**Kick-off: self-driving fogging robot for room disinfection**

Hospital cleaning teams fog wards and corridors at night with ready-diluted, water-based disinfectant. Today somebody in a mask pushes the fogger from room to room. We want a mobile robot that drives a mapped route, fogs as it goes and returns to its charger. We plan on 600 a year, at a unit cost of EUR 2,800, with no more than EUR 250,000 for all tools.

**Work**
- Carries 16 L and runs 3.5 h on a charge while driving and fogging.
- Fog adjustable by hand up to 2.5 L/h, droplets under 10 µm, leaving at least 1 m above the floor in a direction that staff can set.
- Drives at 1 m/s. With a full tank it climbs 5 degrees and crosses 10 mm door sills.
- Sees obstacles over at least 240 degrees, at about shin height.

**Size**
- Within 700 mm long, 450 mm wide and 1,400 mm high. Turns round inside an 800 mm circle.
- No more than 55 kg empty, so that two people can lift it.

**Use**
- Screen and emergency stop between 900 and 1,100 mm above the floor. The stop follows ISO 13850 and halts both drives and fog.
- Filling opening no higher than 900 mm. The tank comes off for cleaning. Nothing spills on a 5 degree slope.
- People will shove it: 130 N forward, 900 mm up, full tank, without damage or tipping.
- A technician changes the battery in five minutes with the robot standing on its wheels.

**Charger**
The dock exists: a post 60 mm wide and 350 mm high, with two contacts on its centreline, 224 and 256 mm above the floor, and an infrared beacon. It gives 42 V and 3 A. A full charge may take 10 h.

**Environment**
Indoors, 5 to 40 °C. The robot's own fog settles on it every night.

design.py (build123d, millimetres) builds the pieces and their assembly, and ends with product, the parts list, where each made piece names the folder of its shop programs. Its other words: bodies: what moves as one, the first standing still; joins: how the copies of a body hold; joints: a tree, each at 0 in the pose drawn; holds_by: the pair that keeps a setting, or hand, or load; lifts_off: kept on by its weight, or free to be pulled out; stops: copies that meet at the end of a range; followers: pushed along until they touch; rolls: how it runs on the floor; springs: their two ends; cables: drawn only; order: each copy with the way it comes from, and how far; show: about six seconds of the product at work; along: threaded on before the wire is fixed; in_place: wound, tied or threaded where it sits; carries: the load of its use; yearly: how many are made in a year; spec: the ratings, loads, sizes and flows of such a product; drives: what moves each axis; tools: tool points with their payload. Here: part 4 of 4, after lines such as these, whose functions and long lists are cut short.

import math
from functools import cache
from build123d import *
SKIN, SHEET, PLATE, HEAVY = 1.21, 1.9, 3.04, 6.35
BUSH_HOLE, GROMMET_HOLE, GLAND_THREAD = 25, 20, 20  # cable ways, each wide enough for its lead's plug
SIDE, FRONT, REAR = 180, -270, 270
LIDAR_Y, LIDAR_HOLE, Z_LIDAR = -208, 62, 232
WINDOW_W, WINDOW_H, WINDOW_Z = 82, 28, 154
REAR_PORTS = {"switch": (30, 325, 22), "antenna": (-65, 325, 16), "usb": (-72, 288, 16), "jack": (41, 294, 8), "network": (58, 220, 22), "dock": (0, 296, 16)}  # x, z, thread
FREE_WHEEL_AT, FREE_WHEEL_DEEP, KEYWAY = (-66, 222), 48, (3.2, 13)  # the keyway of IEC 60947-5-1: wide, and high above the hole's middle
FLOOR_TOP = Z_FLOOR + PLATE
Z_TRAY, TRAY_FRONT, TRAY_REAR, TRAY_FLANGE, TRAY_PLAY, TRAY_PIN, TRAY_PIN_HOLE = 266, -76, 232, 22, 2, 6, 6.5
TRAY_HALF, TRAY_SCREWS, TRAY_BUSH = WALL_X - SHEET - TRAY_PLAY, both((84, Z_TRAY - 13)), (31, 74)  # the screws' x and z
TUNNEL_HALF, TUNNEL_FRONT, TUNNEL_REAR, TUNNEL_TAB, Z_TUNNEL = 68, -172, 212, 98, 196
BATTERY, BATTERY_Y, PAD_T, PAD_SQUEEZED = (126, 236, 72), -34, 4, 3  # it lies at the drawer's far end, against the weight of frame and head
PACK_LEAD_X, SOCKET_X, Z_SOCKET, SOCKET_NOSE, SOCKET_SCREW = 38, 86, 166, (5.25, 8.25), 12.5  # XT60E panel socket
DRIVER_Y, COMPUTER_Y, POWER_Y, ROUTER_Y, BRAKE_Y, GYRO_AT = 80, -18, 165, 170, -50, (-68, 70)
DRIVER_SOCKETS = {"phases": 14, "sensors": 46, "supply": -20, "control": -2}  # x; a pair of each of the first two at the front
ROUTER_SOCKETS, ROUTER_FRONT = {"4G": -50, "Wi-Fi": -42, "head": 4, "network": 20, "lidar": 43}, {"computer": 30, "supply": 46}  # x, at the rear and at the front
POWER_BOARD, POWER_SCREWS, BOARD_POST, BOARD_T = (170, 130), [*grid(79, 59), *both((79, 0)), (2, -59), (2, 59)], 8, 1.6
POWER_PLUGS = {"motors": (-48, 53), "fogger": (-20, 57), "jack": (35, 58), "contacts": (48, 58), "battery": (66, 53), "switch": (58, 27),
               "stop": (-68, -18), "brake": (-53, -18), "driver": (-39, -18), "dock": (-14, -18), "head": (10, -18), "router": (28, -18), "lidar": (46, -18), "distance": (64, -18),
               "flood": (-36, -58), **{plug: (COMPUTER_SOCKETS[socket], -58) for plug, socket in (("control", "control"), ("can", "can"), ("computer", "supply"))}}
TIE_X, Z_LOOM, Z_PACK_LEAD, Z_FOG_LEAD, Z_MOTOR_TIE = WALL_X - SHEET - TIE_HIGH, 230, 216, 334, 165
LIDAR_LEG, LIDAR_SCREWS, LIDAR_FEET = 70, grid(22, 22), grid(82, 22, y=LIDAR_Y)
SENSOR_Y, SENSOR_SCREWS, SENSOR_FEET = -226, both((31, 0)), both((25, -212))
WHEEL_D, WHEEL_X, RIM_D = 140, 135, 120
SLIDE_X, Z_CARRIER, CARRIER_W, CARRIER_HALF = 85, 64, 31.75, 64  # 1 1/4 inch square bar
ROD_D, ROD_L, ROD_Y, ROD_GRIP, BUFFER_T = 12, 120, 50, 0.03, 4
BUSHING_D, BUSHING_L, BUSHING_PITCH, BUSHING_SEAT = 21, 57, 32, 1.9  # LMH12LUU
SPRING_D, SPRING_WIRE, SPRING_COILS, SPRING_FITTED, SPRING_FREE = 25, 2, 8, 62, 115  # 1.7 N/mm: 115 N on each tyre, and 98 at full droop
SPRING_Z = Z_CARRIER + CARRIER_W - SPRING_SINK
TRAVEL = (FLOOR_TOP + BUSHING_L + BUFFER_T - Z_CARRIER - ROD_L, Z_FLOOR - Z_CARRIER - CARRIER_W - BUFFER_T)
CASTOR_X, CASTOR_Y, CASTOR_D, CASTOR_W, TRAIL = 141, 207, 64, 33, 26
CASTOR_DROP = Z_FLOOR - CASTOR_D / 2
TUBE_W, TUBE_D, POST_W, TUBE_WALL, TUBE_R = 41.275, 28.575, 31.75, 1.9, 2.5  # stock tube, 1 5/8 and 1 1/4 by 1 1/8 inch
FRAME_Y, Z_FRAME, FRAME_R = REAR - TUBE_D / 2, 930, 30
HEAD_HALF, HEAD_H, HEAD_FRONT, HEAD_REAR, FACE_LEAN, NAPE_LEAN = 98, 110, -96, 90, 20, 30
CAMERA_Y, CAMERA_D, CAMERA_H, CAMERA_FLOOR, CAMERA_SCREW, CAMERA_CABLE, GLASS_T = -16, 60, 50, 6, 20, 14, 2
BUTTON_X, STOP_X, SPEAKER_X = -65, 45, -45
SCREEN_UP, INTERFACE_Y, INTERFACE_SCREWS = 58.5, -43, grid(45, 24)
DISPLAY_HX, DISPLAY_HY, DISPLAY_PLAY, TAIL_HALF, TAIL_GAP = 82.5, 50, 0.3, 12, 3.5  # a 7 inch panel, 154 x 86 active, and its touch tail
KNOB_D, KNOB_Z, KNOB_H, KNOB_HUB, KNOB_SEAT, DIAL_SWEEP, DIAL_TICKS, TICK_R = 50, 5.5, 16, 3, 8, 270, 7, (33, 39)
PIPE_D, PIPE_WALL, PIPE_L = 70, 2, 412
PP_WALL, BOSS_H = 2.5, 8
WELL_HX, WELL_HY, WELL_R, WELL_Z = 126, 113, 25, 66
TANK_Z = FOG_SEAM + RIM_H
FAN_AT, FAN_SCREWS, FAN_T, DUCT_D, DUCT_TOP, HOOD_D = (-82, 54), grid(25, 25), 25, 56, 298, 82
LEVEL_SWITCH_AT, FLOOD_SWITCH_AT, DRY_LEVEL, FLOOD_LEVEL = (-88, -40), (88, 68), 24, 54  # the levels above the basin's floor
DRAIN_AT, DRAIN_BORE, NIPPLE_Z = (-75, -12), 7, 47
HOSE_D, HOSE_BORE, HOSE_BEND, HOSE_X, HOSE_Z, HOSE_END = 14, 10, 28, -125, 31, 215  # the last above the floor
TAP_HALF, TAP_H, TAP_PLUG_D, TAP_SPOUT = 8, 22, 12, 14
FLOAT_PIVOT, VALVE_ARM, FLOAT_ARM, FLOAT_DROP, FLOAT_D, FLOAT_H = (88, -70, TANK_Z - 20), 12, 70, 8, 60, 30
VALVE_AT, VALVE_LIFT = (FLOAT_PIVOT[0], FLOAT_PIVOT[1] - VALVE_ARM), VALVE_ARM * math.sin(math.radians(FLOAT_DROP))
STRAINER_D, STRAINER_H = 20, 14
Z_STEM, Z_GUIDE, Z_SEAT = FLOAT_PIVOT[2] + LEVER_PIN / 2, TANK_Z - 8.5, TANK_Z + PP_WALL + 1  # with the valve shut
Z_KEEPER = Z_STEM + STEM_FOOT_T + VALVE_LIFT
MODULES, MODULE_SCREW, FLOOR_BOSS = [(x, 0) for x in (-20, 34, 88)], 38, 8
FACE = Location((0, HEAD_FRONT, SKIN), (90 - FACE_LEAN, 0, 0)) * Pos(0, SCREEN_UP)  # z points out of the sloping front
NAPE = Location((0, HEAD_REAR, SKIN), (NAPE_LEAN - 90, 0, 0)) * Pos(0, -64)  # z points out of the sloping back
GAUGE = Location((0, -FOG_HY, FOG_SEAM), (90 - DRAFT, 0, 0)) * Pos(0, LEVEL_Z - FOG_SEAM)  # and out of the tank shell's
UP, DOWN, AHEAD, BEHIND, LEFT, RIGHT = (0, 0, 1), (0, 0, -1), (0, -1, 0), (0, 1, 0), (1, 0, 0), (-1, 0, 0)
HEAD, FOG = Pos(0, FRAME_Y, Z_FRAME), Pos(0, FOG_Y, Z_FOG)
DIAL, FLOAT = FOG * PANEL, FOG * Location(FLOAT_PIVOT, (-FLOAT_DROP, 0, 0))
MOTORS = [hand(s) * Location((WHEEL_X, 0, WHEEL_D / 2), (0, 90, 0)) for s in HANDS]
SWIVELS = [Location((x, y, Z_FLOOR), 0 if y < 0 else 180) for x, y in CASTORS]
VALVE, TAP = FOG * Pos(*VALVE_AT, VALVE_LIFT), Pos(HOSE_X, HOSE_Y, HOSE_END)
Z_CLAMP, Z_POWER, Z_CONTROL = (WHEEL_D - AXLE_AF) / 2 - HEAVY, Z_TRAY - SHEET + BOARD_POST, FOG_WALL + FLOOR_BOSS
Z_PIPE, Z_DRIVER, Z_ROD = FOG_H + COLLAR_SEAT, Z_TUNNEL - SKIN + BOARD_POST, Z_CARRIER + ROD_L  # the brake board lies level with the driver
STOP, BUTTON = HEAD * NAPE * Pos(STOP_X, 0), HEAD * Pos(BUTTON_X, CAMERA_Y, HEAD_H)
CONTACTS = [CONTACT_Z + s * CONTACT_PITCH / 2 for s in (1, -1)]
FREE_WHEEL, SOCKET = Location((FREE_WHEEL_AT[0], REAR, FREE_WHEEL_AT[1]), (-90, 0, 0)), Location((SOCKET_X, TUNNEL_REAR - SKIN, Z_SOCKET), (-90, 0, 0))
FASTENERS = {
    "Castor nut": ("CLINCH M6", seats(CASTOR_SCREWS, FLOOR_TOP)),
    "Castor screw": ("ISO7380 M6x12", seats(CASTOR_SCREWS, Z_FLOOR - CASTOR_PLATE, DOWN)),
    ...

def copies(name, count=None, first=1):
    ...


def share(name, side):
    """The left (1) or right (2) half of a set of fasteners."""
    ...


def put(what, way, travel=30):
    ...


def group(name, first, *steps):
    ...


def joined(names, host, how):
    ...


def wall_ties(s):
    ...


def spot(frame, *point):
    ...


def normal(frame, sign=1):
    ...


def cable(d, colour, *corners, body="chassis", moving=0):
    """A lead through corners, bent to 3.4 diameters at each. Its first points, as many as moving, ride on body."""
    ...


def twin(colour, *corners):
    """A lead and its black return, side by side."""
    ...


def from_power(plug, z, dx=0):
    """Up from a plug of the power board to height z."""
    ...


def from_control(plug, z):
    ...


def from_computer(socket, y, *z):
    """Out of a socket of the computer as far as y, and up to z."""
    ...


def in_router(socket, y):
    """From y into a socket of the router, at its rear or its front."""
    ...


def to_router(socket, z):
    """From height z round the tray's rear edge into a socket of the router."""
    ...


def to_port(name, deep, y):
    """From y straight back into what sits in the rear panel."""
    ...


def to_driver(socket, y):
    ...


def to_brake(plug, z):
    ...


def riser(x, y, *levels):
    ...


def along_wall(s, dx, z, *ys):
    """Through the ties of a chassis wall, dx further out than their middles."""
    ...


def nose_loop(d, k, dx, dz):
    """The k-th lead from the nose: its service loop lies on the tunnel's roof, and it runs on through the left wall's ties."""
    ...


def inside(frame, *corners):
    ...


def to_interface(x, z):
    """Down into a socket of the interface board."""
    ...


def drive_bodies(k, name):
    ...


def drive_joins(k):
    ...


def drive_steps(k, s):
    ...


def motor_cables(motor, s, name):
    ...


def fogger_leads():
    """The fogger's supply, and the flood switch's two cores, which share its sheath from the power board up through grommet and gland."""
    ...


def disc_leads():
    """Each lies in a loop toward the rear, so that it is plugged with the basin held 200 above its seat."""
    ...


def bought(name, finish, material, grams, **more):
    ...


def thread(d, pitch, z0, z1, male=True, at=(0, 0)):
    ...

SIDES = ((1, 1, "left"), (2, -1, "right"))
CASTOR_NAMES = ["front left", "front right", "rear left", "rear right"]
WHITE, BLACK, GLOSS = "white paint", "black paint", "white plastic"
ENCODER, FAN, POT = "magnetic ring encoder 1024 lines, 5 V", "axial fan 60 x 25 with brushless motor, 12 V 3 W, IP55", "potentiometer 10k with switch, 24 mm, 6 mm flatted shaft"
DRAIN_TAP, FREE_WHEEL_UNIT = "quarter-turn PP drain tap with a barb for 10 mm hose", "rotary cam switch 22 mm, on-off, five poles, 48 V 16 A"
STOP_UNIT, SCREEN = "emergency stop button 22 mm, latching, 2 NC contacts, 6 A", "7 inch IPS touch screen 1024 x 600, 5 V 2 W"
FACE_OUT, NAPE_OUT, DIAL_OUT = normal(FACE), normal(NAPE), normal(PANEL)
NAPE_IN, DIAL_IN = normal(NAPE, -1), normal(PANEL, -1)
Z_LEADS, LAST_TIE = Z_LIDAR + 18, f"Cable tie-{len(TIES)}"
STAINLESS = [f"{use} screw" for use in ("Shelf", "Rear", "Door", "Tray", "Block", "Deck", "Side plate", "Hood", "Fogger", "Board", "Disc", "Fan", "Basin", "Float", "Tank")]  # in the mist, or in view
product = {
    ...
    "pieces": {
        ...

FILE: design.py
        "Encoder ring": bought(ENCODER, "dark grey plastic", "steel", 12),
        "Cup bearing inner ring": {"bought": "BEARING 6001"},
        "Cup bearing outer ring": {"bought": "BEARING 6001"},
        "Cover bearing inner ring": {"bought": "BEARING 6002"},
        "Cover bearing outer ring": {"bought": "BEARING 6002"},
        "Axle seal": bought("radial lip seal 15 x 24 x 5", "black rubber", "rubber NBR", 4),
        "Battery": bought("lithium-ion battery pack 10S8P, 37 V 24 Ah, 30 A, with protection board, thermistor, fuse and XT60 lead", "#2456a8 plastic", "plastic", 4300),
        "Battery socket": bought("XT60E panel socket with two M3 inserts, 30 A", "yellow plastic", "PA6", 8, threads=[thread(3, 0.5, 0, -5, False, (0, s * SOCKET_SCREW)) for s in (1, -1)]),
        "Free-wheel switch": bought(FREE_WHEEL_UNIT, "dark grey plastic", "plastic", 70, threads=[thread(22, 1, 0, 5)]),
        "Free-wheel knob": bought(FREE_WHEEL_UNIT, "black plastic", "plastic", 4),
        "Motor driver": bought("two-channel hub motor servo driver, 24 to 48 V, 2 x 15 A, CAN, with enable input", "dark grey paint", "aluminium", 450),
        "Gyroscope": bought("gyroscope module, USB, 5 V 0.2 W", "#c0281e paint", "aluminium", 30),
        "Cable bush": bought("rubber cable grommet for a 25 mm hole", "black rubber", "rubber EPDM", 3),
        "Top grommet": bought("slit sealing grommet for a 20 mm hole and a 6 mm cable", "black rubber", "rubber EPDM", 3),
        "Hole plug": bought("snap-in plastic hole plug 12 mm", GLOSS, "LDPE", 0.4),
        "Head grommet": bought("rubber cable grommet for a 14 mm hole", "black rubber", "rubber EPDM", 1),
        "Lead sleeve": bought("silicone cable sleeve 6 x 7", "black rubber", "silicone", 0.1),
        "Conduit": bought("PVC cable conduit 20 mm with end bush, cut to length", "grey plastic", "PVC", 72),
        "Computer": bought("fanless navigation computer, 12 V 25 W", "dark grey paint", "aluminium", 720),
        "Router": bought("4G and dual-band Wi-Fi router, four RJ45 and two SMA, 12 V 4 W", "black paint", "aluminium", 220),
        "Antenna": bought("4G and Wi-Fi puck antenna, M16 stud, two leads with SMA plugs", "black plastic", "plastic", 45, threads=[thread(16, 1, 0, -12)]),
        "Dock receiver": bought("infrared dock beacon receiver 16 mm, 38 kHz, 5 V", "black plastic", "plastic", 10, threads=[thread(16, 1, 0, -12)]),
        "Lidar": bought("time-of-flight lidar, 905 nm, 25 m, 270 degrees, 12 V 3 W", "black plastic", "aluminium", 250, threads=[thread(3, 0.5, 0, 8, False, at) for at in LIDAR_SCREWS]),
        "Proximity sensor": bought("infrared distance sensor, 5 V 0.3 W", "black plastic", "plastic", 20),
        "Main switch": bought("main switch 22 mm, two poles in series, 48 V DC 25 A", "black plastic", "plastic", 30, threads=[thread(22, 1, 0, -12)]),
        "Network socket": bought("RJ45 panel socket 22 mm", "black plastic", "plastic", 18, threads=[thread(22, 1, 0, -12)]),
        "USB socket": bought("micro-USB panel socket 16 mm", "black plastic", "plastic", 10, threads=[thread(16, 1, 0, -12)]),
        "Charging jack": {"bought": "JACK 5.5x2.1"},
        "Panel nut M22": bought("panel nut M22 x 1", "nickel", "brass", 6, threads=[thread(22, 1, 0, 4, False)]),
        "Panel nut M16": bought("panel nut M16 x 1", "nickel", "brass", 3, threads=[thread(16, 1, 0, 3, False)]),
        "Jack nut": {"bought": "ISO4035 M8x1"},
        "Gland": bought("cable gland M20 x 1.5 with a slit seal, for a 6 mm lead with plugs", "grey plastic", "PA6", 12, threads=[thread(GLAND_THREAD, 1.5, 0, -10)]),
        "Gland nut": bought("gland lock nut M20 x 1.5", "grey plastic", "PA6", 2, threads=[thread(GLAND_THREAD, 1.5, 0, 6, False)]),
        "Touch glass": bought(SCREEN, "#c4eef0 plastic", "glass", 70),
        "Display": bought(SCREEN, "steel", "glass", 120),
        "Interface board": bought("quad-core interface computer board with audio amplifier, 12 V 5 W", "#1f4f9a plastic", "FR4", 60),
        "Speaker": bought("loudspeaker 40 mm, 4 ohm 3 W", "black plastic", "steel", 30),
        "Power button": bought("power push button 16 mm, green mushroom head, momentary, 48 V DC 0.5 A", "#1f5a2c plastic", "plastic", 14, threads=[thread(16, 1, 0, -12)]),
        "Stop switch": bought(STOP_UNIT, "yellow plastic", "plastic", 30, threads=[thread(22, 1, 0, -12)]),
        "Stop button": bought(STOP_UNIT, "red plastic", "plastic", 12),
        "Camera": bought("wide-angle USB camera, 5 V 1 W", "black plastic", "plastic", 35),
        "Fogger foot": bought("rubber foot 24 x 6 with steel sleeve", "black rubber", "rubber NR", 4),
        "Fogger pad": {"bought": "FOOT 20x6"},
        "Potentiometer": bought(POT, "zinc steel", "steel", 18, threads=[thread(10, 0.75, 0, 9)]),
        "Potentiometer shaft": bought(POT, "aluminium", "aluminium", 3),
        "Dial nut": {"bought": "ISO4035 M10x0.75"},
        "Atomiser driver": bought("two-channel ultrasonic atomiser driver with heat sink, 1.7 MHz, 37 V 44 W", "aluminium", "FR4", 95),
        "Piezo disc": bought("piezo atomiser disc 20 mm, 1.7 MHz, glazed, in a silicone seal", "dark grey rubber", "silicone", 7),
        "Fan frame": bought(FAN, "black plastic", "PBT-GF30", 45),
        "Fan impeller": bought(FAN, "black plastic", "PBT-GF30", 20),
        "Level switch": bought("reed float switch M8 with seal, PP, 50 V 0.5 A", GLOSS, "PP", 10, threads=[thread(8, 1.25, 0, -14)]),
        "Flood switch": bought("reed float switch M8 with seal and long stem, PP, 50 V 0.5 A", GLOSS, "PP", 12, threads=[thread(8, 1.25, 0, -14)]),
        "Level switch nut": {"bought": "ISO4035 M8", "finish": "stainless steel", "material": "stainless steel 304"},
        "Drain hose": bought("silicone hose 10 x 14, cut to length", "white rubber", "silicone", 46, tube=HOSE_D),
        "Drain tap": bought(DRAIN_TAP, GLOSS, "PP", 5),
        "Drain tap plug": bought(DRAIN_TAP, GLOSS, "HDPE", 2),
        "Strainer": bought("push-on strainer cap for a 20 mm collar, 0.6 mm slits", "light grey rubber", "TPE", 1.6),
        "Hose clamp": bought("stepless ear clamp 14 mm", "stainless steel", "stainless steel 304", 1.5, flexible=True),
        "Hose clip": bought("self-adhesive clip for a 14 mm hose", GLOSS, "PA6", 1.3, flexible=True),
        "Float": bought("ring float 60 x 30 of closed-cell PP, 0.55 g/cm3", GLOSS, "PP", 46),
        "Valve plug": bought("valve washer 3 x 13 x 2.5", "black rubber", "rubber FKM", 0.6),
        "Lid seal": bought("self-adhesive closed-cell EPDM foam tape 4 x 3, cut to length", "black foam", "foam", 2),
        **{name: {"bought": standard, "finish": "stainless steel", "material": "stainless steel 304"} if name in STAINLESS else {"bought": standard} for name, (standard, _) in FASTENERS.items()},
    },
    "bodies": {
        "chassis": ["Floor plate-1"],
        **drive_bodies(1, "left"), **drive_bodies(2, "right"),
        **{f"{name} fork": [f"Castor fork-{k}"] for k, name in enumerate(CASTOR_NAMES, 1)},
        **{f"{name} castor wheel": [f"Castor wheel-{k}"] for k, name in enumerate(CASTOR_NAMES, 1)},
        "dial": ["Knob-1", "Knob clip-1", "Potentiometer shaft-1"], "elbow": ["Elbow-1", "Elbow seal-1"], "impeller": ["Fan impeller-1"], "stop button": ["Stop button-1"],
        "float": ["Float lever-1", "Float-1", "Float screw-1"], "valve": ["Valve stem-1", "Valve plug-1"], "tap": ["Drain tap plug-1"], "free-wheel knob": ["Free-wheel knob-1"],
    },

    "joins": [
        # MIG stitch welds on the chassis, TIG seams ground flush on body and frame, spot welds on the body's brackets
        *joined(copies("Chassis wall", 2) + copies("Floor rib", 2) + copies("Spring tower", 2) + ["Battery tunnel-1"], "Floor plate-1", "weld"),
        *[[f"Floor rib-{k}", f"Chassis wall-{k}", "weld"] for k in (1, 2)],
        *joined(["Nose top-1", "Shelf soffit-1", "Body top-1", *copies("Body bracket", 4)], "Body shell-1", "weld"),
        *joined(["Nose top-1", "Shelf soffit-1"], "Slot wall-1", "weld"), ["Shelf soffit-1", "Body top-1", "weld"],
        *joined(copies("Frame upright", 2) + ["Centre post-1"], "Foot bar-1", "weld"),
        *joined(copies("Frame upright", 2) + copies("Corner cap", 2) + ["Centre post-1"], "Crossbar-1", "weld"),
        *joined([nut for use in ("Castor", "Guard", "Hatch", "Bushing") for nut in copies(f"{use} nut")], "Floor plate-1", "press"),
        *joined(copies("Tunnel standoff") + copies("Drawer nut") + copies("Drawer pin", 2), "Battery tunnel-1", "press"), *joined("Strap standoff", "Battery drawer-1", "press"),
        *joined(copies("Foot nut") + copies("Hatch pin", 2), "Nose hatch-1", "press"), *joined("Sensor nut", "Sensor bracket-1", "press"),
        *joined(copies("Tray nut") + copies("Computer nut") + copies("Router nut"), "Electronics tray-1", "press"), *[[f"Tray pin-{k}", f"Chassis wall-{(k + 1) // 2}", "press"] for k in range(1, 5)],
        *[[f"Upright nut-{k}", f"Frame upright-{(k + 1) // 2}", "crimp"] for k in range(1, 5)], *joined(copies("Crossbar nut", 4), "Crossbar-1", "crimp"),
        *[[nut, f"Chassis wall-{1 + k % 2}", "press"] for k, nut in enumerate(copies("Wall nut") + copies("Frame nut"))],
        *[[f"Bracket nut-{k}", f"Body bracket-{k}", "press"] for k in range(1, 5)],
        *joined("Rear nut", "Body shell-1", "press"), *joined(copies("Block nut") + copies("Door nut"), "Rear panel-1", "press"), *joined("Shelf standoff", "Shelf soffit-1", "press"),
        *joined("Deck standoff", "Body top-1", "press"), *joined("Deck nut", "Deck-1", "press"), *joined("Flange nut", "Deck-1", "press"),
        *joined("Tray standoff", "Electronics tray-1", "press"), *joined("Head standoff", "Head base-1", "press"), *joined("Hood nut", "Head hood-1", "press"),
        *drive_joins(1), *drive_joins(2), ["Battery pad-1", "Battery drawer-1", "glue"],
        *joined(wall_ties(1), "Chassis wall-1", "snap"), *joined(wall_ties(-1), "Chassis wall-2", "snap"), [LAST_TIE, "Battery drawer-1", "snap"],
        *joined(copies("Tunnel edge trim", 2), "Battery tunnel-1", "clamp"), ["Tray edge trim-1", "Electronics tray-1", "clamp"], ["Cable bush-3", "Electronics tray-1", "press"],
        *joined(copies("Cable bush", 2), "Floor plate-1", "press"), ["Top grommet-1", "Body top-1", "press"], *joined(copies("Hole plug", 2), "Foot bar-1", "snap"),
        ["Conduit-1", "Crossbar-1", "press"], ["Head grommet-1", "Camera housing-1", "press"],
        ["Nose window-1", "Body shell-1", "glue"], ["Camera window-1", "Camera housing-1", "glue"],
        *joined(["Touch glass-1", "Speaker-1"], "Head hood-1", "glue"),
        *joined(copies("Fogger pad", 4) + ["Dial panel-1"], "Fogger housing-1", "glue"), ["Dial bezel-1", "Dial panel-1", "glue"],
        ["Knob-1", "Potentiometer shaft-1", "press"], ["Knob clip-1", "Knob-1", "clamp"],
        ["Valve plug-1", "Valve stem-1", "press"], ["Strainer-1", "Tank-1", "press"], *joined(["Basin-1", "Drain tap-1"], "Drain hose-1", "press"),
        *joined([*copies("Hose clamp", 2), "Hose clip-1"], "Drain hose-1", "clamp"), ["Hose clip-1", "Rear panel-1", "glue"],
        ["Basin gasket-1", "Basin-1", "rests"], ["Tank-1", "Basin gasket-1", "rests"], ["Tank-1", "Basin-1", "rests"], ["Brim gasket-1", "Tank-1", "rests"], ["Level window-1", "Tank shell-1", "glue"],
        ["Lid-1", "Tank shell-1", "rests"], ["Lid seal-1", "Lid-1", "glue"], ["Collar-1", "Lid-1", "glue"], ["Mist pipe-1", "Collar-1", "glue"],
    ],
    "joints": [
        *[{"name": f"{name} suspension", "type": "slide", "on": "chassis", "moves": f"{name} carrier", "at": [s * SLIDE_X, -ROD_Y, FLOOR_TOP + BUSHING_L / 2], "axis": UP, "range": TRAVEL} for _, s, name in SIDES],
        *[{"name": f"{name} wheel", "type": "hinge", "on": f"{name} carrier", "moves": f"{name} wheel", "at": [s * WHEEL_X, 0, WHEEL_D / 2], "axis": LEFT} for _, s, name in SIDES],
        *[{"name": f"{name} swivel", "type": "hinge", "on": "chassis", "moves": f"{name} fork", "at": spot(at, 0, 0, -12), "axis": UP} for name, at in zip(CASTOR_NAMES, SWIVELS)],
        *[{"name": f"{name} castor wheel", "type": "hinge", "on": f"{name} fork", "moves": f"{name} castor wheel", "at": spot(at, 0, TRAIL, -CASTOR_DROP), "axis": LEFT} for name, at in zip(CASTOR_NAMES, SWIVELS)],
        {"name": "dial", "type": "hinge", "on": "chassis", "moves": "dial", "at": spot(DIAL, 0, 0, 0), "axis": DIAL_IN, "range": [0, DIAL_SWEEP], "holds_by": ["Potentiometer-1", "Potentiometer shaft-1"]},
        {"name": "outlet", "type": "hinge", "on": "chassis", "moves": "elbow", "at": spot(FOG, 0, 0, Z_PIPE + PIPE_L), "axis": UP, "holds_by": ["Elbow seal-1", "Mist pipe-1"],
         "lifts_off": True},  # it pulls off against its seal's friction
        {"name": "float", "type": "hinge", "on": "chassis", "moves": "float", "at": spot(FLOAT, 0, 0, 0), "axis": LEFT, "range": [0, FLOAT_DROP], "holds_by": "load"},
        {"name": "valve", "type": "slide", "on": "chassis", "moves": "valve", "at": spot(FOG, *VALVE_AT, TANK_Z), "axis": DOWN, "range": [0, VALVE_LIFT]},
        {"name": "fan", "type": "hinge", "on": "chassis", "moves": "impeller", "at": spot(FOG, *FAN_AT, WELL_Z - 20), "axis": UP},
        {"name": "stop", "type": "slide", "on": "chassis", "moves": "stop button", "at": spot(STOP, 0, 0, 0), "axis": NAPE_IN, "range": [0, 4], "holds_by": ["Stop switch-1", "Stop button-1"]},
        {"name": "tap", "type": "hinge", "on": "chassis", "moves": "tap", "at": spot(TAP, 0, 0, -TAP_H / 2), "axis": BEHIND, "range": [0, 90], "holds_by": ["Drain tap-1", "Drain tap plug-1"]},
        {"name": "free wheel", "type": "hinge", "on": "chassis", "moves": "free-wheel knob", "at": spot(FREE_WHEEL, 0, 0, 0), "axis": AHEAD, "range": [0, 90],
         "holds_by": ["Free-wheel switch-1", "Free-wheel knob-1"]},
    ],
    "stops": [
        *[{"joint": f"{name} suspension", "at": TRAVEL[0], "between": [f"Rebound pad-{2 * k}", f"Linear bushing-{2 * k}"]} for k, _, name in SIDES],
        *[{"joint": f"{name} suspension", "at": TRAVEL[1], "between": [f"Bump stop-{2 * k}", "Floor plate-1"]} for k, _, name in SIDES],
        {"joint": "valve", "at": 0, "between": ["Valve stem-1", "Tank-1"]}, {"joint": "valve", "at": VALVE_LIFT, "between": ["Valve plug-1", "Tank-1"]},
    ],
    "followers": [{"joint": "valve", "between": ["Valve stem-1", "Float lever-1"], "toward": 1}],
    "springs": [*[{"copy": f"Suspension spring-{k}", "from": [f"{name} carrier", [s * SLIDE_X, 0, SPRING_Z]], "to": ["chassis", [s * SLIDE_X, 0, SPRING_Z + SPRING_FITTED]]} for k, s, name in SIDES],
                {"copy": "Valve spring-1", "from": ["valve", spot(FOG, *VALVE_AT, Z_KEEPER)], "to": ["chassis", spot(FOG, *VALVE_AT, Z_GUIDE)]}],
    "drives": [*[{"joint": f"{name} wheel", "by": [f"Stator-{k}", f"Magnet ring-{k}"], "rated": 4, "peak": 10, "speed": 820, "brake": False} for k, _, name in SIDES],
               {"joint": "fan", "by": ["Fan frame-1", "Fan impeller-1"], "rated": 0.004, "peak": 0.006, "speed": 27000, "brake": False}],
    "rolls": {"along": AHEAD, "wheels": [*[[f"{name} wheel", f"Tyre-{k}"] for k, _, name in SIDES], *[[f"{name} castor wheel", f"Castor wheel-{k}"] for k, name in enumerate(CASTOR_NAMES, 1)]]},
    "tools": [{"on": "Tank-1", "at": spot(FOG, 0, 0, TANK_Z + 80), "payload_kg": 16}],
    "carries": [{"on": ["Tank-1"], "newtons": 160}],
    # Rails
    #   37 V (30 to 42), 15 A at most: battery with its own 30 A fuse -> XT60 socket behind the door -> 20 A fuse on the power board -> main switch -> back to the board.
    #   42 V 3 A charge: rear contacts and jack, each through its own blocking diode -> 5 A fuse -> the battery's side of the main switch, so that it charges switched off.
    #     Neither the battery nor a charger in the jack makes the contacts live.
    #   37 V drives, 10 A: stop relays K1 and K2, in series to break 42 V -> 15 A fuse -> motor driver -> brake board -> both hub motors. Hall sensors and encoders go straight to the driver,
    #     which ramps at 1 m/s2. K1 and K3 close first and charge the driver through 22 ohm and a 0.5 A fuse; K2 follows, and K3 drops.
    #   37 V fogger, 3.7 A: K1 and K2 -> 5 A fuse -> fogger board -> three atomiser drivers -> six discs, and back through a logic-level MOSFET and a shunt on the power board.
    #     The fogger board makes 12 V for the fan and reads dial and level switch.
    #   12 V 4 A: converter on the power board -> computer, lidar, router and the head's interface board; these give 5 V to gyroscope, camera and screen.
    #     The power button starts the converter, and the board's controller holds it on until the next press or a flat battery.
    #     At the dock the controller switches the 12 V outputs off until the battery is full, so that they take nothing from the charge.
    #   5 V 0.1 A: that controller, flood switch, distance sensor and dock receiver. It measures battery, both charging inlets, both relays' outputs and the fogger's current,
    #     and tells the computer by USB of a welded contact, of docking, of a plugged charger, of a flooding basin, and when the fogger has cut out dry.
    #   Stop: one closed contact of the button feeds K1 and the brake board's coils, the other K2, K3 and the driver's enable; either alone isolates drives and fogger,
    #     and the controller must switch them on again. After a stop, a blown fuse or switching off, the brake board shorts the motors, which halt the full robot
    #     from 1 m/s in about 0.3 m. There is no holding brake. The free-wheel switch on the rear panel opens both shorts and the coils' feed, with or without power:
    #     the robot then rolls by hand, and can't drive.
    #   Cables of 3 and more across have all their cores in one sheath. All stay between the chassis walls, in ties, and meet only trimmed or bushed edges.
    #     Every lead that leaves the tray unplugs at its rear. Those to the nose hatch, the rear panel, the head's hood and the basin lie in loops, so that these
    #     can be held open while they are plugged; the free-wheel switch is plugged through the battery's doorway.
    "cables": [
        *motor_cables(MOTORS[0], 1, "left"), *motor_cables(MOTORS[1], -1, "right"),
        # From the battery to its socket behind the door, and on up the left wall
        cable(7, "red", *[(x, y, Z_SOCKET) for x, y in ((PACK_LEAD_X, BATTERY_Y + BATTERY[1] / 2 + 6), (PACK_LEAD_X, 260), (SOCKET_X, 260), (SOCKET_X, TUNNEL_REAR + 2))]),
        cable(7, "red", spot(SOCKET, 0, 0, -14), (SOCKET_X, 168, Z_SOCKET), *along_wall(1, 0, Z_PACK_LEAD, 168, 259), (TIE_X, 259, 318), *from_power("battery", 318)[::-1]),
        # From the nose hatch, along the left wall
        cable(3, "black", (38, LIDAR_Y - 8, Z_LEADS), (62, LIDAR_Y - 8, Z_LEADS), (62, -170, Z_LEADS), *nose_loop(3, 0, -2.5, -2),
              *riser(74, 240, 226, 304), (76, 180, 304), *from_power("lidar", 304)[::-1]),
        cable(4, "blue", (38, LIDAR_Y + 8, Z_LEADS), (55, LIDAR_Y + 8, Z_LEADS), (55, -166, Z_LEADS), *nose_loop(4, 1, 0, 2.5), (70, 226, 234), *in_router("lidar", 230)),
        cable(3, "grey", (0, SENSOR_Y - 7, WINDOW_Z + 10), (0, SENSOR_Y - 7, 222), (44, -160, 222), *nose_loop(3, 2, 2.5, -2),
              *riser(81, 243, 228, 298), (83, 170, 298), *from_power("distance", 298)[::-1]),
        # Round the tray's rear edge to the driver, and along the right wall to the brake board
        cable(7, "red", *from_power("motors", 306), (DRIVER_SOCKETS["supply"], 257, 306), *to_driver("supply", 257)),
        cable(4, "blue", *from_power("driver", 298), (-8, 205, 298), *riser(-11, 243, 298, Z_DRIVER + 20), *to_driver("control", 200)),
        cable(3, "yellow", *from_power("brake", 298), (-86, 200, 298), *riser(-88, 243, 298, Z_LOOM + 4), *along_wall(-1, 0, Z_LOOM + 4, 165, -20), *to_brake("coils", Z_LOOM + 4)),
        cable(7, "black", spot(FREE_WHEEL, 0, 0, -SKIN - FREE_WHEEL_DEEP), (FREE_WHEEL_AT[0], 200, FREE_WHEEL_AT[1]), *along_wall(-1, 0, Z_LOOM - 1.5, 165, 10), *to_brake("free wheel", 252)),
        # On the tray
        *[cable(4, colour, *from_computer(socket, POWER_Y + POWER_PLUGS[plug][1]), from_power(plug, 0)[0]) for socket, plug, colour in (("supply", "computer", "black"), ("control", "control", "grey"), ("can", "can", "blue"))],
        cable(3, "grey", *from_computer("gyroscope", GYRO_AT[1], Z_TRAY + 9), (GYRO_AT[0] + 19, GYRO_AT[1], Z_TRAY + 9)),
        cable(4, "blue", *from_computer("network", TRAY_BUSH[1] - 4), *in_router("computer", TRAY_BUSH[1] - 4)),
        cable(3, "black", *from_power("router", 304), *riser(TRAY_BUSH[0] + 5, TRAY_BUSH[1] + 4, 304, Z_TRAY - SHEET - 16), *in_router("supply", 115)),
        # To the rear panel
        cable(7, "red", *from_power("switch", 325), (79, 160, 325), (79, 120, 325), *to_port("switch", 32, 120)),
        *[cable(3, colour, *from_power("contacts", z, dx), (50 + dx, 200, z), (x, 200, z), *riser(x, 248, z, contact), (0, 248, contact), (0, REAR - 10, contact))
          for colour, dx, x, z, contact in (("red", -2, 22, 301, CONTACTS[0]), ("black", 2, 29, 307, CONTACTS[1]))],
        cable(3, "black", *from_power("jack", 316), (38, 175, 316), (41, 175, 294), *to_port("jack", 13, 240)),
        cable(3, "grey", *from_computer("usb", 58, 320), (-80, 110, 320), (-80, 215, 320), (-80, 215, 294), *to_port("usb", 24, 236)),
        *[cable(3, "black", (REAR_PORTS["antenna"][0] + dx, REAR - 14, REAR_PORTS["antenna"][1]), (REAR_PORTS["antenna"][0] + dx, y, REAR_PORTS["antenna"][1]), (ROUTER_SOCKETS[band], y, z), *to_router(band, z))
          for band, dx, y, z in (("4G", -2, 175, 312), ("Wi-Fi", 2, 190, 316))],
        cable(4, "blue", *in_router("network", 222)[::-1], (ROUTER_SOCKETS["network"], 222, 212), (24, 165, 212), *to_port("network", 30, 165)),
        cable(3, "grey", *from_power("dock", 308), (-27, 122, 308), (0, 122, 308), (0, 200, 308), *to_port("dock", 24, 230)),
        # Up the centre post, and in the head
        cable(4, "black", *from_power("head", 330), (5, FRAME_Y, 330), spot(HEAD, 5, 0, 42), *to_interface(32, 42)),
        cable(4, "blue", *to_router("head", 276)[::-1], (12, 240, 300), (0, FRAME_Y + 5, 322), spot(HEAD, 0, 5, 46), *to_interface(-32, 46)),
        cable(4, "yellow", *from_power("stop", 340, 3), (-10, 190, 340), (0, FRAME_Y - 5, 340), *inside(HEAD, (0, -5, 18), (40, -10, 24), (84, -70, 24)), spot(STOP, 39, 0, -33), spot(STOP, 9.5, 0, -33)),
        cable(3, "green", *from_power("stop", 344, -3), (-14, 200, 344), (-5, FRAME_Y, 344), *inside(HEAD, (-5, 0, 26), (-86, 44, 26), (-86, -60, 40)), spot(BUTTON, 0, 0, -52), spot(BUTTON, 0, 0, -26)),
        cable(0.3, "orange", *inside(HEAD * FACE, (DISPLAY_HX + TAIL_GAP / 2, 0, 0), (DISPLAY_HX + TAIL_GAP / 2, 0, -6), (15, -5, -6))),  # the touch tail
        cable(1, "white", spot(HEAD * FACE, 0, -5, -8), spot(HEAD * FACE, 0, -5, -16),
              *inside(HEAD, (0, -44, 102), (0, -30, 102), (0, -30, 26), (0, INTERFACE_Y - 23, 26), (0, INTERFACE_Y - 23, BOARD_POST + 5))),  # flat cable
        cable(3, "grey", *inside(HEAD, (0, CAMERA_Y, HEAD_H + CAMERA_FLOOR), (0, CAMERA_Y, 92), (88, 16, 92), (88, 10, 64)), *to_interface(0, 64)),
        *twin("red", spot(HEAD * NAPE, SPEAKER_X, 0, -SKIN - 18), spot(HEAD * NAPE, SPEAKER_X, 0, -SKIN - 32), *inside(HEAD, (-30, 22, 92), (-40, -36, 80)), *to_interface(16, 54)),
        # In the fogger
        *fogger_leads(),
        *[cable(3, "red", *inside(FOG, *from_control(f"module {k}", 42), (x, y - 27.5, 42), (x, y - 27.5, Z_CONTROL + 10))) for k, (x, y) in enumerate(MODULES, 1)],
        *disc_leads(),
        *twin("red", *inside(FOG, *from_control("fan", 54), (-40, -52, 54), (-150, -60, 44), (-150, 5, 44), (FAN_AT[0] - 15, 5, 44), (FAN_AT[0] - 15, FAN_AT[1] - 30.3, 44))),
        *twin("blue", *inside(FOG, *from_control("level", 30), (-60, -104, 24), (-145, -100, 24), (-145, -30, 30), (*LEVEL_SWITCH_AT, 30), (*LEVEL_SWITCH_AT, WELL_Z + PP_WALL - 14))),
        cable(3, "grey", *inside(FOG, *from_control("dial", 36)), spot(DIAL, 0, -44, -9.5), spot(DIAL, 0, -17, -9.5)),
    ],
    "order": [
        {"put": ["Floor plate-1"]}, put(copies("Castor nut") + copies("Guard nut") + copies("Hatch nut"), UP, 10), put("Bushing nut", DOWN, 12),
        put(copies("Spring tower", 2), UP), put("Guide bolt", UP, 50), put("Guide nut", DOWN, 50),
        group("tunnel", "Battery tunnel-1", put("Tunnel standoff", DOWN, 12), put("Drawer nut", AHEAD, 8), put("Drawer pin-1", LEFT, 14), put("Drawer pin-2", RIGHT, 14)), put("@tunnel", UP, 70),
        *[group(f"wall {k}", f"Chassis wall-{k}", put([f"Wall nut-{k}", f"Wall nut-{k + 2}", f"Frame nut-{k}"], DOWN, 8), put(copies("Tray pin", 2, 2 * k - 1), (s, 0, 0), 14)) for k, s, _ in SIDES],
        put("@wall 1", UP), put("@wall 2", UP), put(copies("Floor rib", 2), UP),
        *[{"put": what, "path": [[0, 0, 60], [0, 20, 32], [-40 * s, 0, 0], [0, 0, 170]]} for k, s, _ in SIDES for what in (copies("Linear bushing", 2, 2 * k - 1), share("Bushing screw", k))],
        put(copies("Cable bush", 2), UP, 10), put(copies("Suspension spring", 2), DOWN, 70),
        *drive_steps(1, 1), *drive_steps(2, -1),
        put(copies("Rebound pad", 4), UP, 8), put(copies("Rebound washer", 4), UP, 8), put("Rebound screw", UP, 16), put(copies("Wheel guard", 2), DOWN, 120), put("Guard screw", DOWN, 12),
        *[put([f"Castor plate-{k}", f"Castor fork-{k}", f"Castor wheel-{k}"], DOWN) for k in range(1, 5)], put("Castor screw", DOWN, 115),
        # The loom is laid and tied while the chassis is open
        put("Battery socket-1", AHEAD, 10), put("Socket screw", BEHIND, 10), put(wall_ties(1), RIGHT, 8), put(wall_ties(-1), LEFT, 8),
        put("Tunnel edge trim-1", BEHIND, 8), put("Tunnel edge trim-2", AHEAD, 8),
        put(["Motor driver-1", "Brake board-1"], UP, 160), put("Driver screw", UP, 12), put("Brake board screw", UP, 10),
        *[group(f"bracket {k}", f"Body bracket-{k}", put(f"Bracket nut-{k}", UP, 8)) for k in range(1, 5)],
        group("soffit", "Shelf soffit-1", put("Shelf standoff", DOWN, 32)), group("top", "Body top-1", put("Deck standoff", DOWN, 32)),
        group("body", "Body shell-1", put("Rear nut", AHEAD, 8), put("Nose top-1", DOWN, 180), *[put(f"@bracket {k}", DOWN) for k in range(1, 5)], put("Slot wall-1", UP, 90),
              put("@soffit", UP, 35), put("@top", UP, 35), put("Shelf screw", UP, 12), put("Nose window-1", DOWN, 70), put("Top grommet-1", UP, 10)),
        put("@body", UP, 260), put("Top screw", UP, 12), put("Body screw", DOWN, 14),
        # Sensors and boards go in, and come out, with the body on
        group("sensor", "Sensor bracket-1", put("Sensor nut", BEHIND, 8), put("Proximity sensor-1", AHEAD), put("Sensor screw", AHEAD, 18)),
        group("lidar", "Lidar bracket-1", put("Lidar-1", UP), put("Lidar screw", DOWN, 12)),
        group("hatch", "Nose hatch-1", put(copies("Foot nut") + copies("Hatch pin", 2), DOWN, 14), put("@sensor", UP), put(copies("Bracket screw", 2), UP, 12),
              put("@lidar", UP, 160), put(copies("Bracket screw", 4, 3), UP, 12)),
        put("@hatch", DOWN, 230), put("Hatch screw", DOWN, 12),
        group("tray", "Electronics tray-1", put(copies("Tray standoff") + copies("Computer nut"), DOWN, 12), put("Router nut", UP, 8), put("Tray nut", AHEAD, 8),
              put("Router-1", DOWN), put("Router screw", DOWN, 10),
              put(["Computer-1", "Gyroscope-1", "Power board-1"], UP), put("Computer screw", UP, 10), put("Power board screw", UP, 10), put("Cable bush-3", UP, 10), put("Tray edge trim-1", BEHIND, 8)),
        put("@tray", BEHIND, 360),
        group("deck", "Deck-1", put("Deck nut", DOWN, 8), put(share("Flange nut", 1), RIGHT, 8), put(share("Flange nut", 2), LEFT, 8), put("Gland-1", UP, 12), put("Gland nut-1", DOWN, 10)),
        put("@deck", UP), put("Deck screw", UP, 12),
        group("frame", "Foot bar-1", put("Frame upright-1", LEFT), put("Frame upright-2", RIGHT), put("Centre post-1", UP), put("Crossbar-1", UP), put(copies("Corner cap", 2), UP, 45),
              put(copies("Upright nut", 2), LEFT, 12), put(copies("Upright nut", 2, 3), RIGHT, 12), put(copies("Crossbar nut", 4), UP, 12)),
        put("@frame", UP), put("Frame screw", UP, 60), put(copies("Hole plug", 2), UP, 10),
        put("Side plate-1", LEFT), put("Side plate-2", RIGHT), put(share("Side plate screw", 1), LEFT, 12), put(share("Side plate screw", 2), RIGHT, 12),
        group("head base", "Head base-1", put("Head standoff", DOWN, 12), put("Interface board-1", UP, 110), put("Interface screw", UP, 10)), put("@head base", UP),
        put(copies("Head clamp", 2), UP, 110), put("Head screw", UP, 16), put("Conduit-1", UP, 590),
        group("camera", "Camera housing-1", put("Camera-1", UP, 50), put("Camera screw", UP, 46), put("Camera window-1", UP, 8)),
        group("hood", "Head hood-1", put("Hood nut", UP, 8), put("@camera", UP), put("Cylinder screw", DOWN, 10), put("Head grommet-1", DOWN, 10),
              put("Power button-1", UP), put("Panel nut M16-4", DOWN),
              put(["Stop switch-1", "Stop button-1"], NAPE_OUT, 42), put("Panel nut M22-3", NAPE_IN, 40), put("Speaker-1", NAPE_IN, 10),
              put(["Touch glass-1", "Display-1"], FACE_OUT)),
        put("@hood", UP, 115), put("Hood screw", DOWN, 10),
        group("knob", "Knob-1", put("Knob clip-1", DIAL_IN, 10)),
        group("fogger base", "Fogger housing-1", put(copies("Fogger pad", 4), DOWN), put("Dial panel-1", DIAL_OUT), put(["Potentiometer-1", "Potentiometer shaft-1"], DIAL_IN, 36),
              put("Dial nut-1", DIAL_OUT), put("Dial bezel-1", DIAL_OUT), put("@knob", DIAL_OUT), put(["Fogger board-1", *copies("Atomiser driver", 3)], UP, 135), put("Board screw", UP, 14)),
        put(copies("Fogger foot", 4), UP), put("@fogger base", UP, 35), put("Fogger screw", UP, 20),
        # The rear panel closes once the leads of head and fogger are plugged behind it
        group("contacts", "Contact block-1", put(copies("Charging contact", 2), BEHIND, 20), put("Contact nut", AHEAD, 14)),
        group("rear panel", "Rear panel-1", put(copies("Block nut") + copies("Door nut"), AHEAD, 8), put("@contacts", BEHIND, 15), put("Block screw", BEHIND, 15),
              put(["Main switch-1", "Network socket-1", "USB socket-1", "Charging jack-1", "Antenna-1", "Dock receiver-1", "Hose clip-1"], BEHIND, 36),
              put([*copies("Panel nut M22", 2), *copies("Panel nut M16", 3), "Jack nut-1"], AHEAD, 34),
              put(["Free-wheel switch-1", "Free-wheel knob-1"], AHEAD, 20), put("Panel nut M22-4", BEHIND, 16)),
        put("@rear panel", BEHIND, 60), put(copies("Rear screw") + copies("Tray screw"), BEHIND, 12),
        group("float", "Float lever-1", put("Float-1", normal(FLOAT, -1)), put("Float screw-1", normal(FLOAT, -1), 42)),
        group("basin", "Basin-1", put(copies("Piezo disc", 6), DOWN), put(copies("Disc clamp", 6), DOWN), put("Disc screw", DOWN, 14), put(["Fan frame-1", "Fan impeller-1"], DOWN),
              put("Fan screw", DOWN, 36), put(["Level switch-1", "Flood switch-1"], UP, 90), put(copies("Level switch nut", 2), DOWN, 16), put("Hose clamp-1", DOWN, 15)),
        # The hose is clamped on its nipple with the basin raised, and is drawn out through the wall as the basin goes down
        put("@basin", UP, 115), {"put": ["Drain hose-1"], "in_place": "threaded"}, put("Hose clamp-2", DOWN, 12), put(["Drain tap-1", "Drain tap plug-1"], DOWN, 20),
        put("Basin screw", UP, 50), put("Basin gasket-1", UP, 10), put("@float", UP, 65),
        group("valve", "Valve stem-1", put("Valve spring-1", UP, 22)),
        group("tank", "Tank-1", put("@valve", DOWN, 25), put("Valve plug-1", UP, 10), put("Strainer-1", UP, 10), put("Brim gasket-1", UP, 10),
              put("Tank shell-1", UP, 215), put("Tank screw", DOWN, 16), put("Level window-1", normal(GAUGE))),
        {"put": ["@tank"], "path": [[0, 0, 160], [0, -380, 0]]},
        group("outlet", "Lid-1", put("Lid seal-1", DOWN, 10), put("Collar-1", UP, 65), put("Mist pipe-1", UP, 40), put(["Elbow-1", "Elbow seal-1"], UP, 40)), put("@outlet", UP, 70),
        # The battery goes in last, and is changed with the robot standing: door, plug, two screws, drawer
        group("drawer", "Battery drawer-1", put("Strap standoff", DOWN, 12), put(LAST_TIE, UP, 8), put("Battery pad-1", UP, 35), put("Battery-1", UP, 35), put(copies("Battery strap", 2), UP, 75),
              put("Strap screw", UP, 12)),
        put("@drawer", BEHIND, 470), put("Drawer screw", BEHIND, 12), put("Battery door-1", BEHIND, 30), put("Door screw", BEHIND, 12),
    ],
    "show": [{"move": {"dial": 200, "outlet": 40, "float": FLOAT_DROP}, "seconds": 1.2}, {"move": {"roll": 600, "fan": 2880}, "seconds": 2.4, "light": True},
             {"move": {"outlet": -40, "float": 0}, "seconds": 1}, {"move": {"roll": 1000, "fan": 4320, "outlet": 0}, "seconds": 1.6}],
    "spec": {
        "size": [614, 368, 1254],
        "grams": 42000, "volts": 37, "watts": 200, "run_hours": 3.5,
        "loads": [{"joint": "left wheel", "newton_metres": 10}, {"joint": "right wheel", "newton_metres": 10},
                  {"on": "Crossbar-1", "newtons": 130, "way": AHEAD, "at": [0, REAR, Z_FRAME - TUBE_W / 2]}],  # a push by hand; more tips the full robot
        "flows": [{"of": "air", "bar": 0.001, "in": spot(FOG, *FAN_AT, WELL_Z), "out": spot(FOG, 0, 0, Z_PIPE + PIPE_L - 20), "bore": 40},
                  {"of": "water", "bar": 0.02, "in": spot(FOG, *VALVE_AT, Z_SEAT + STRAINER_H + 5), "out": spot(FOG, VALVE_AT[0], VALVE_AT[1] - 3.2, Z_GUIDE - 1),
                   "open": {"float": 0}, "shut": {"float": FLOAT_DROP}, "bore": 1.5},
                  {"of": "water", "bar": 0.005, "in": spot(FOG, *DRAIN_AT, WELL_Z), "out": spot(TAP, 0, 0, 3 - TAP_H - TAP_SPOUT), "open": {"tap": 90}, "shut": {"tap": 0}, "bore": 6}],
    },
}
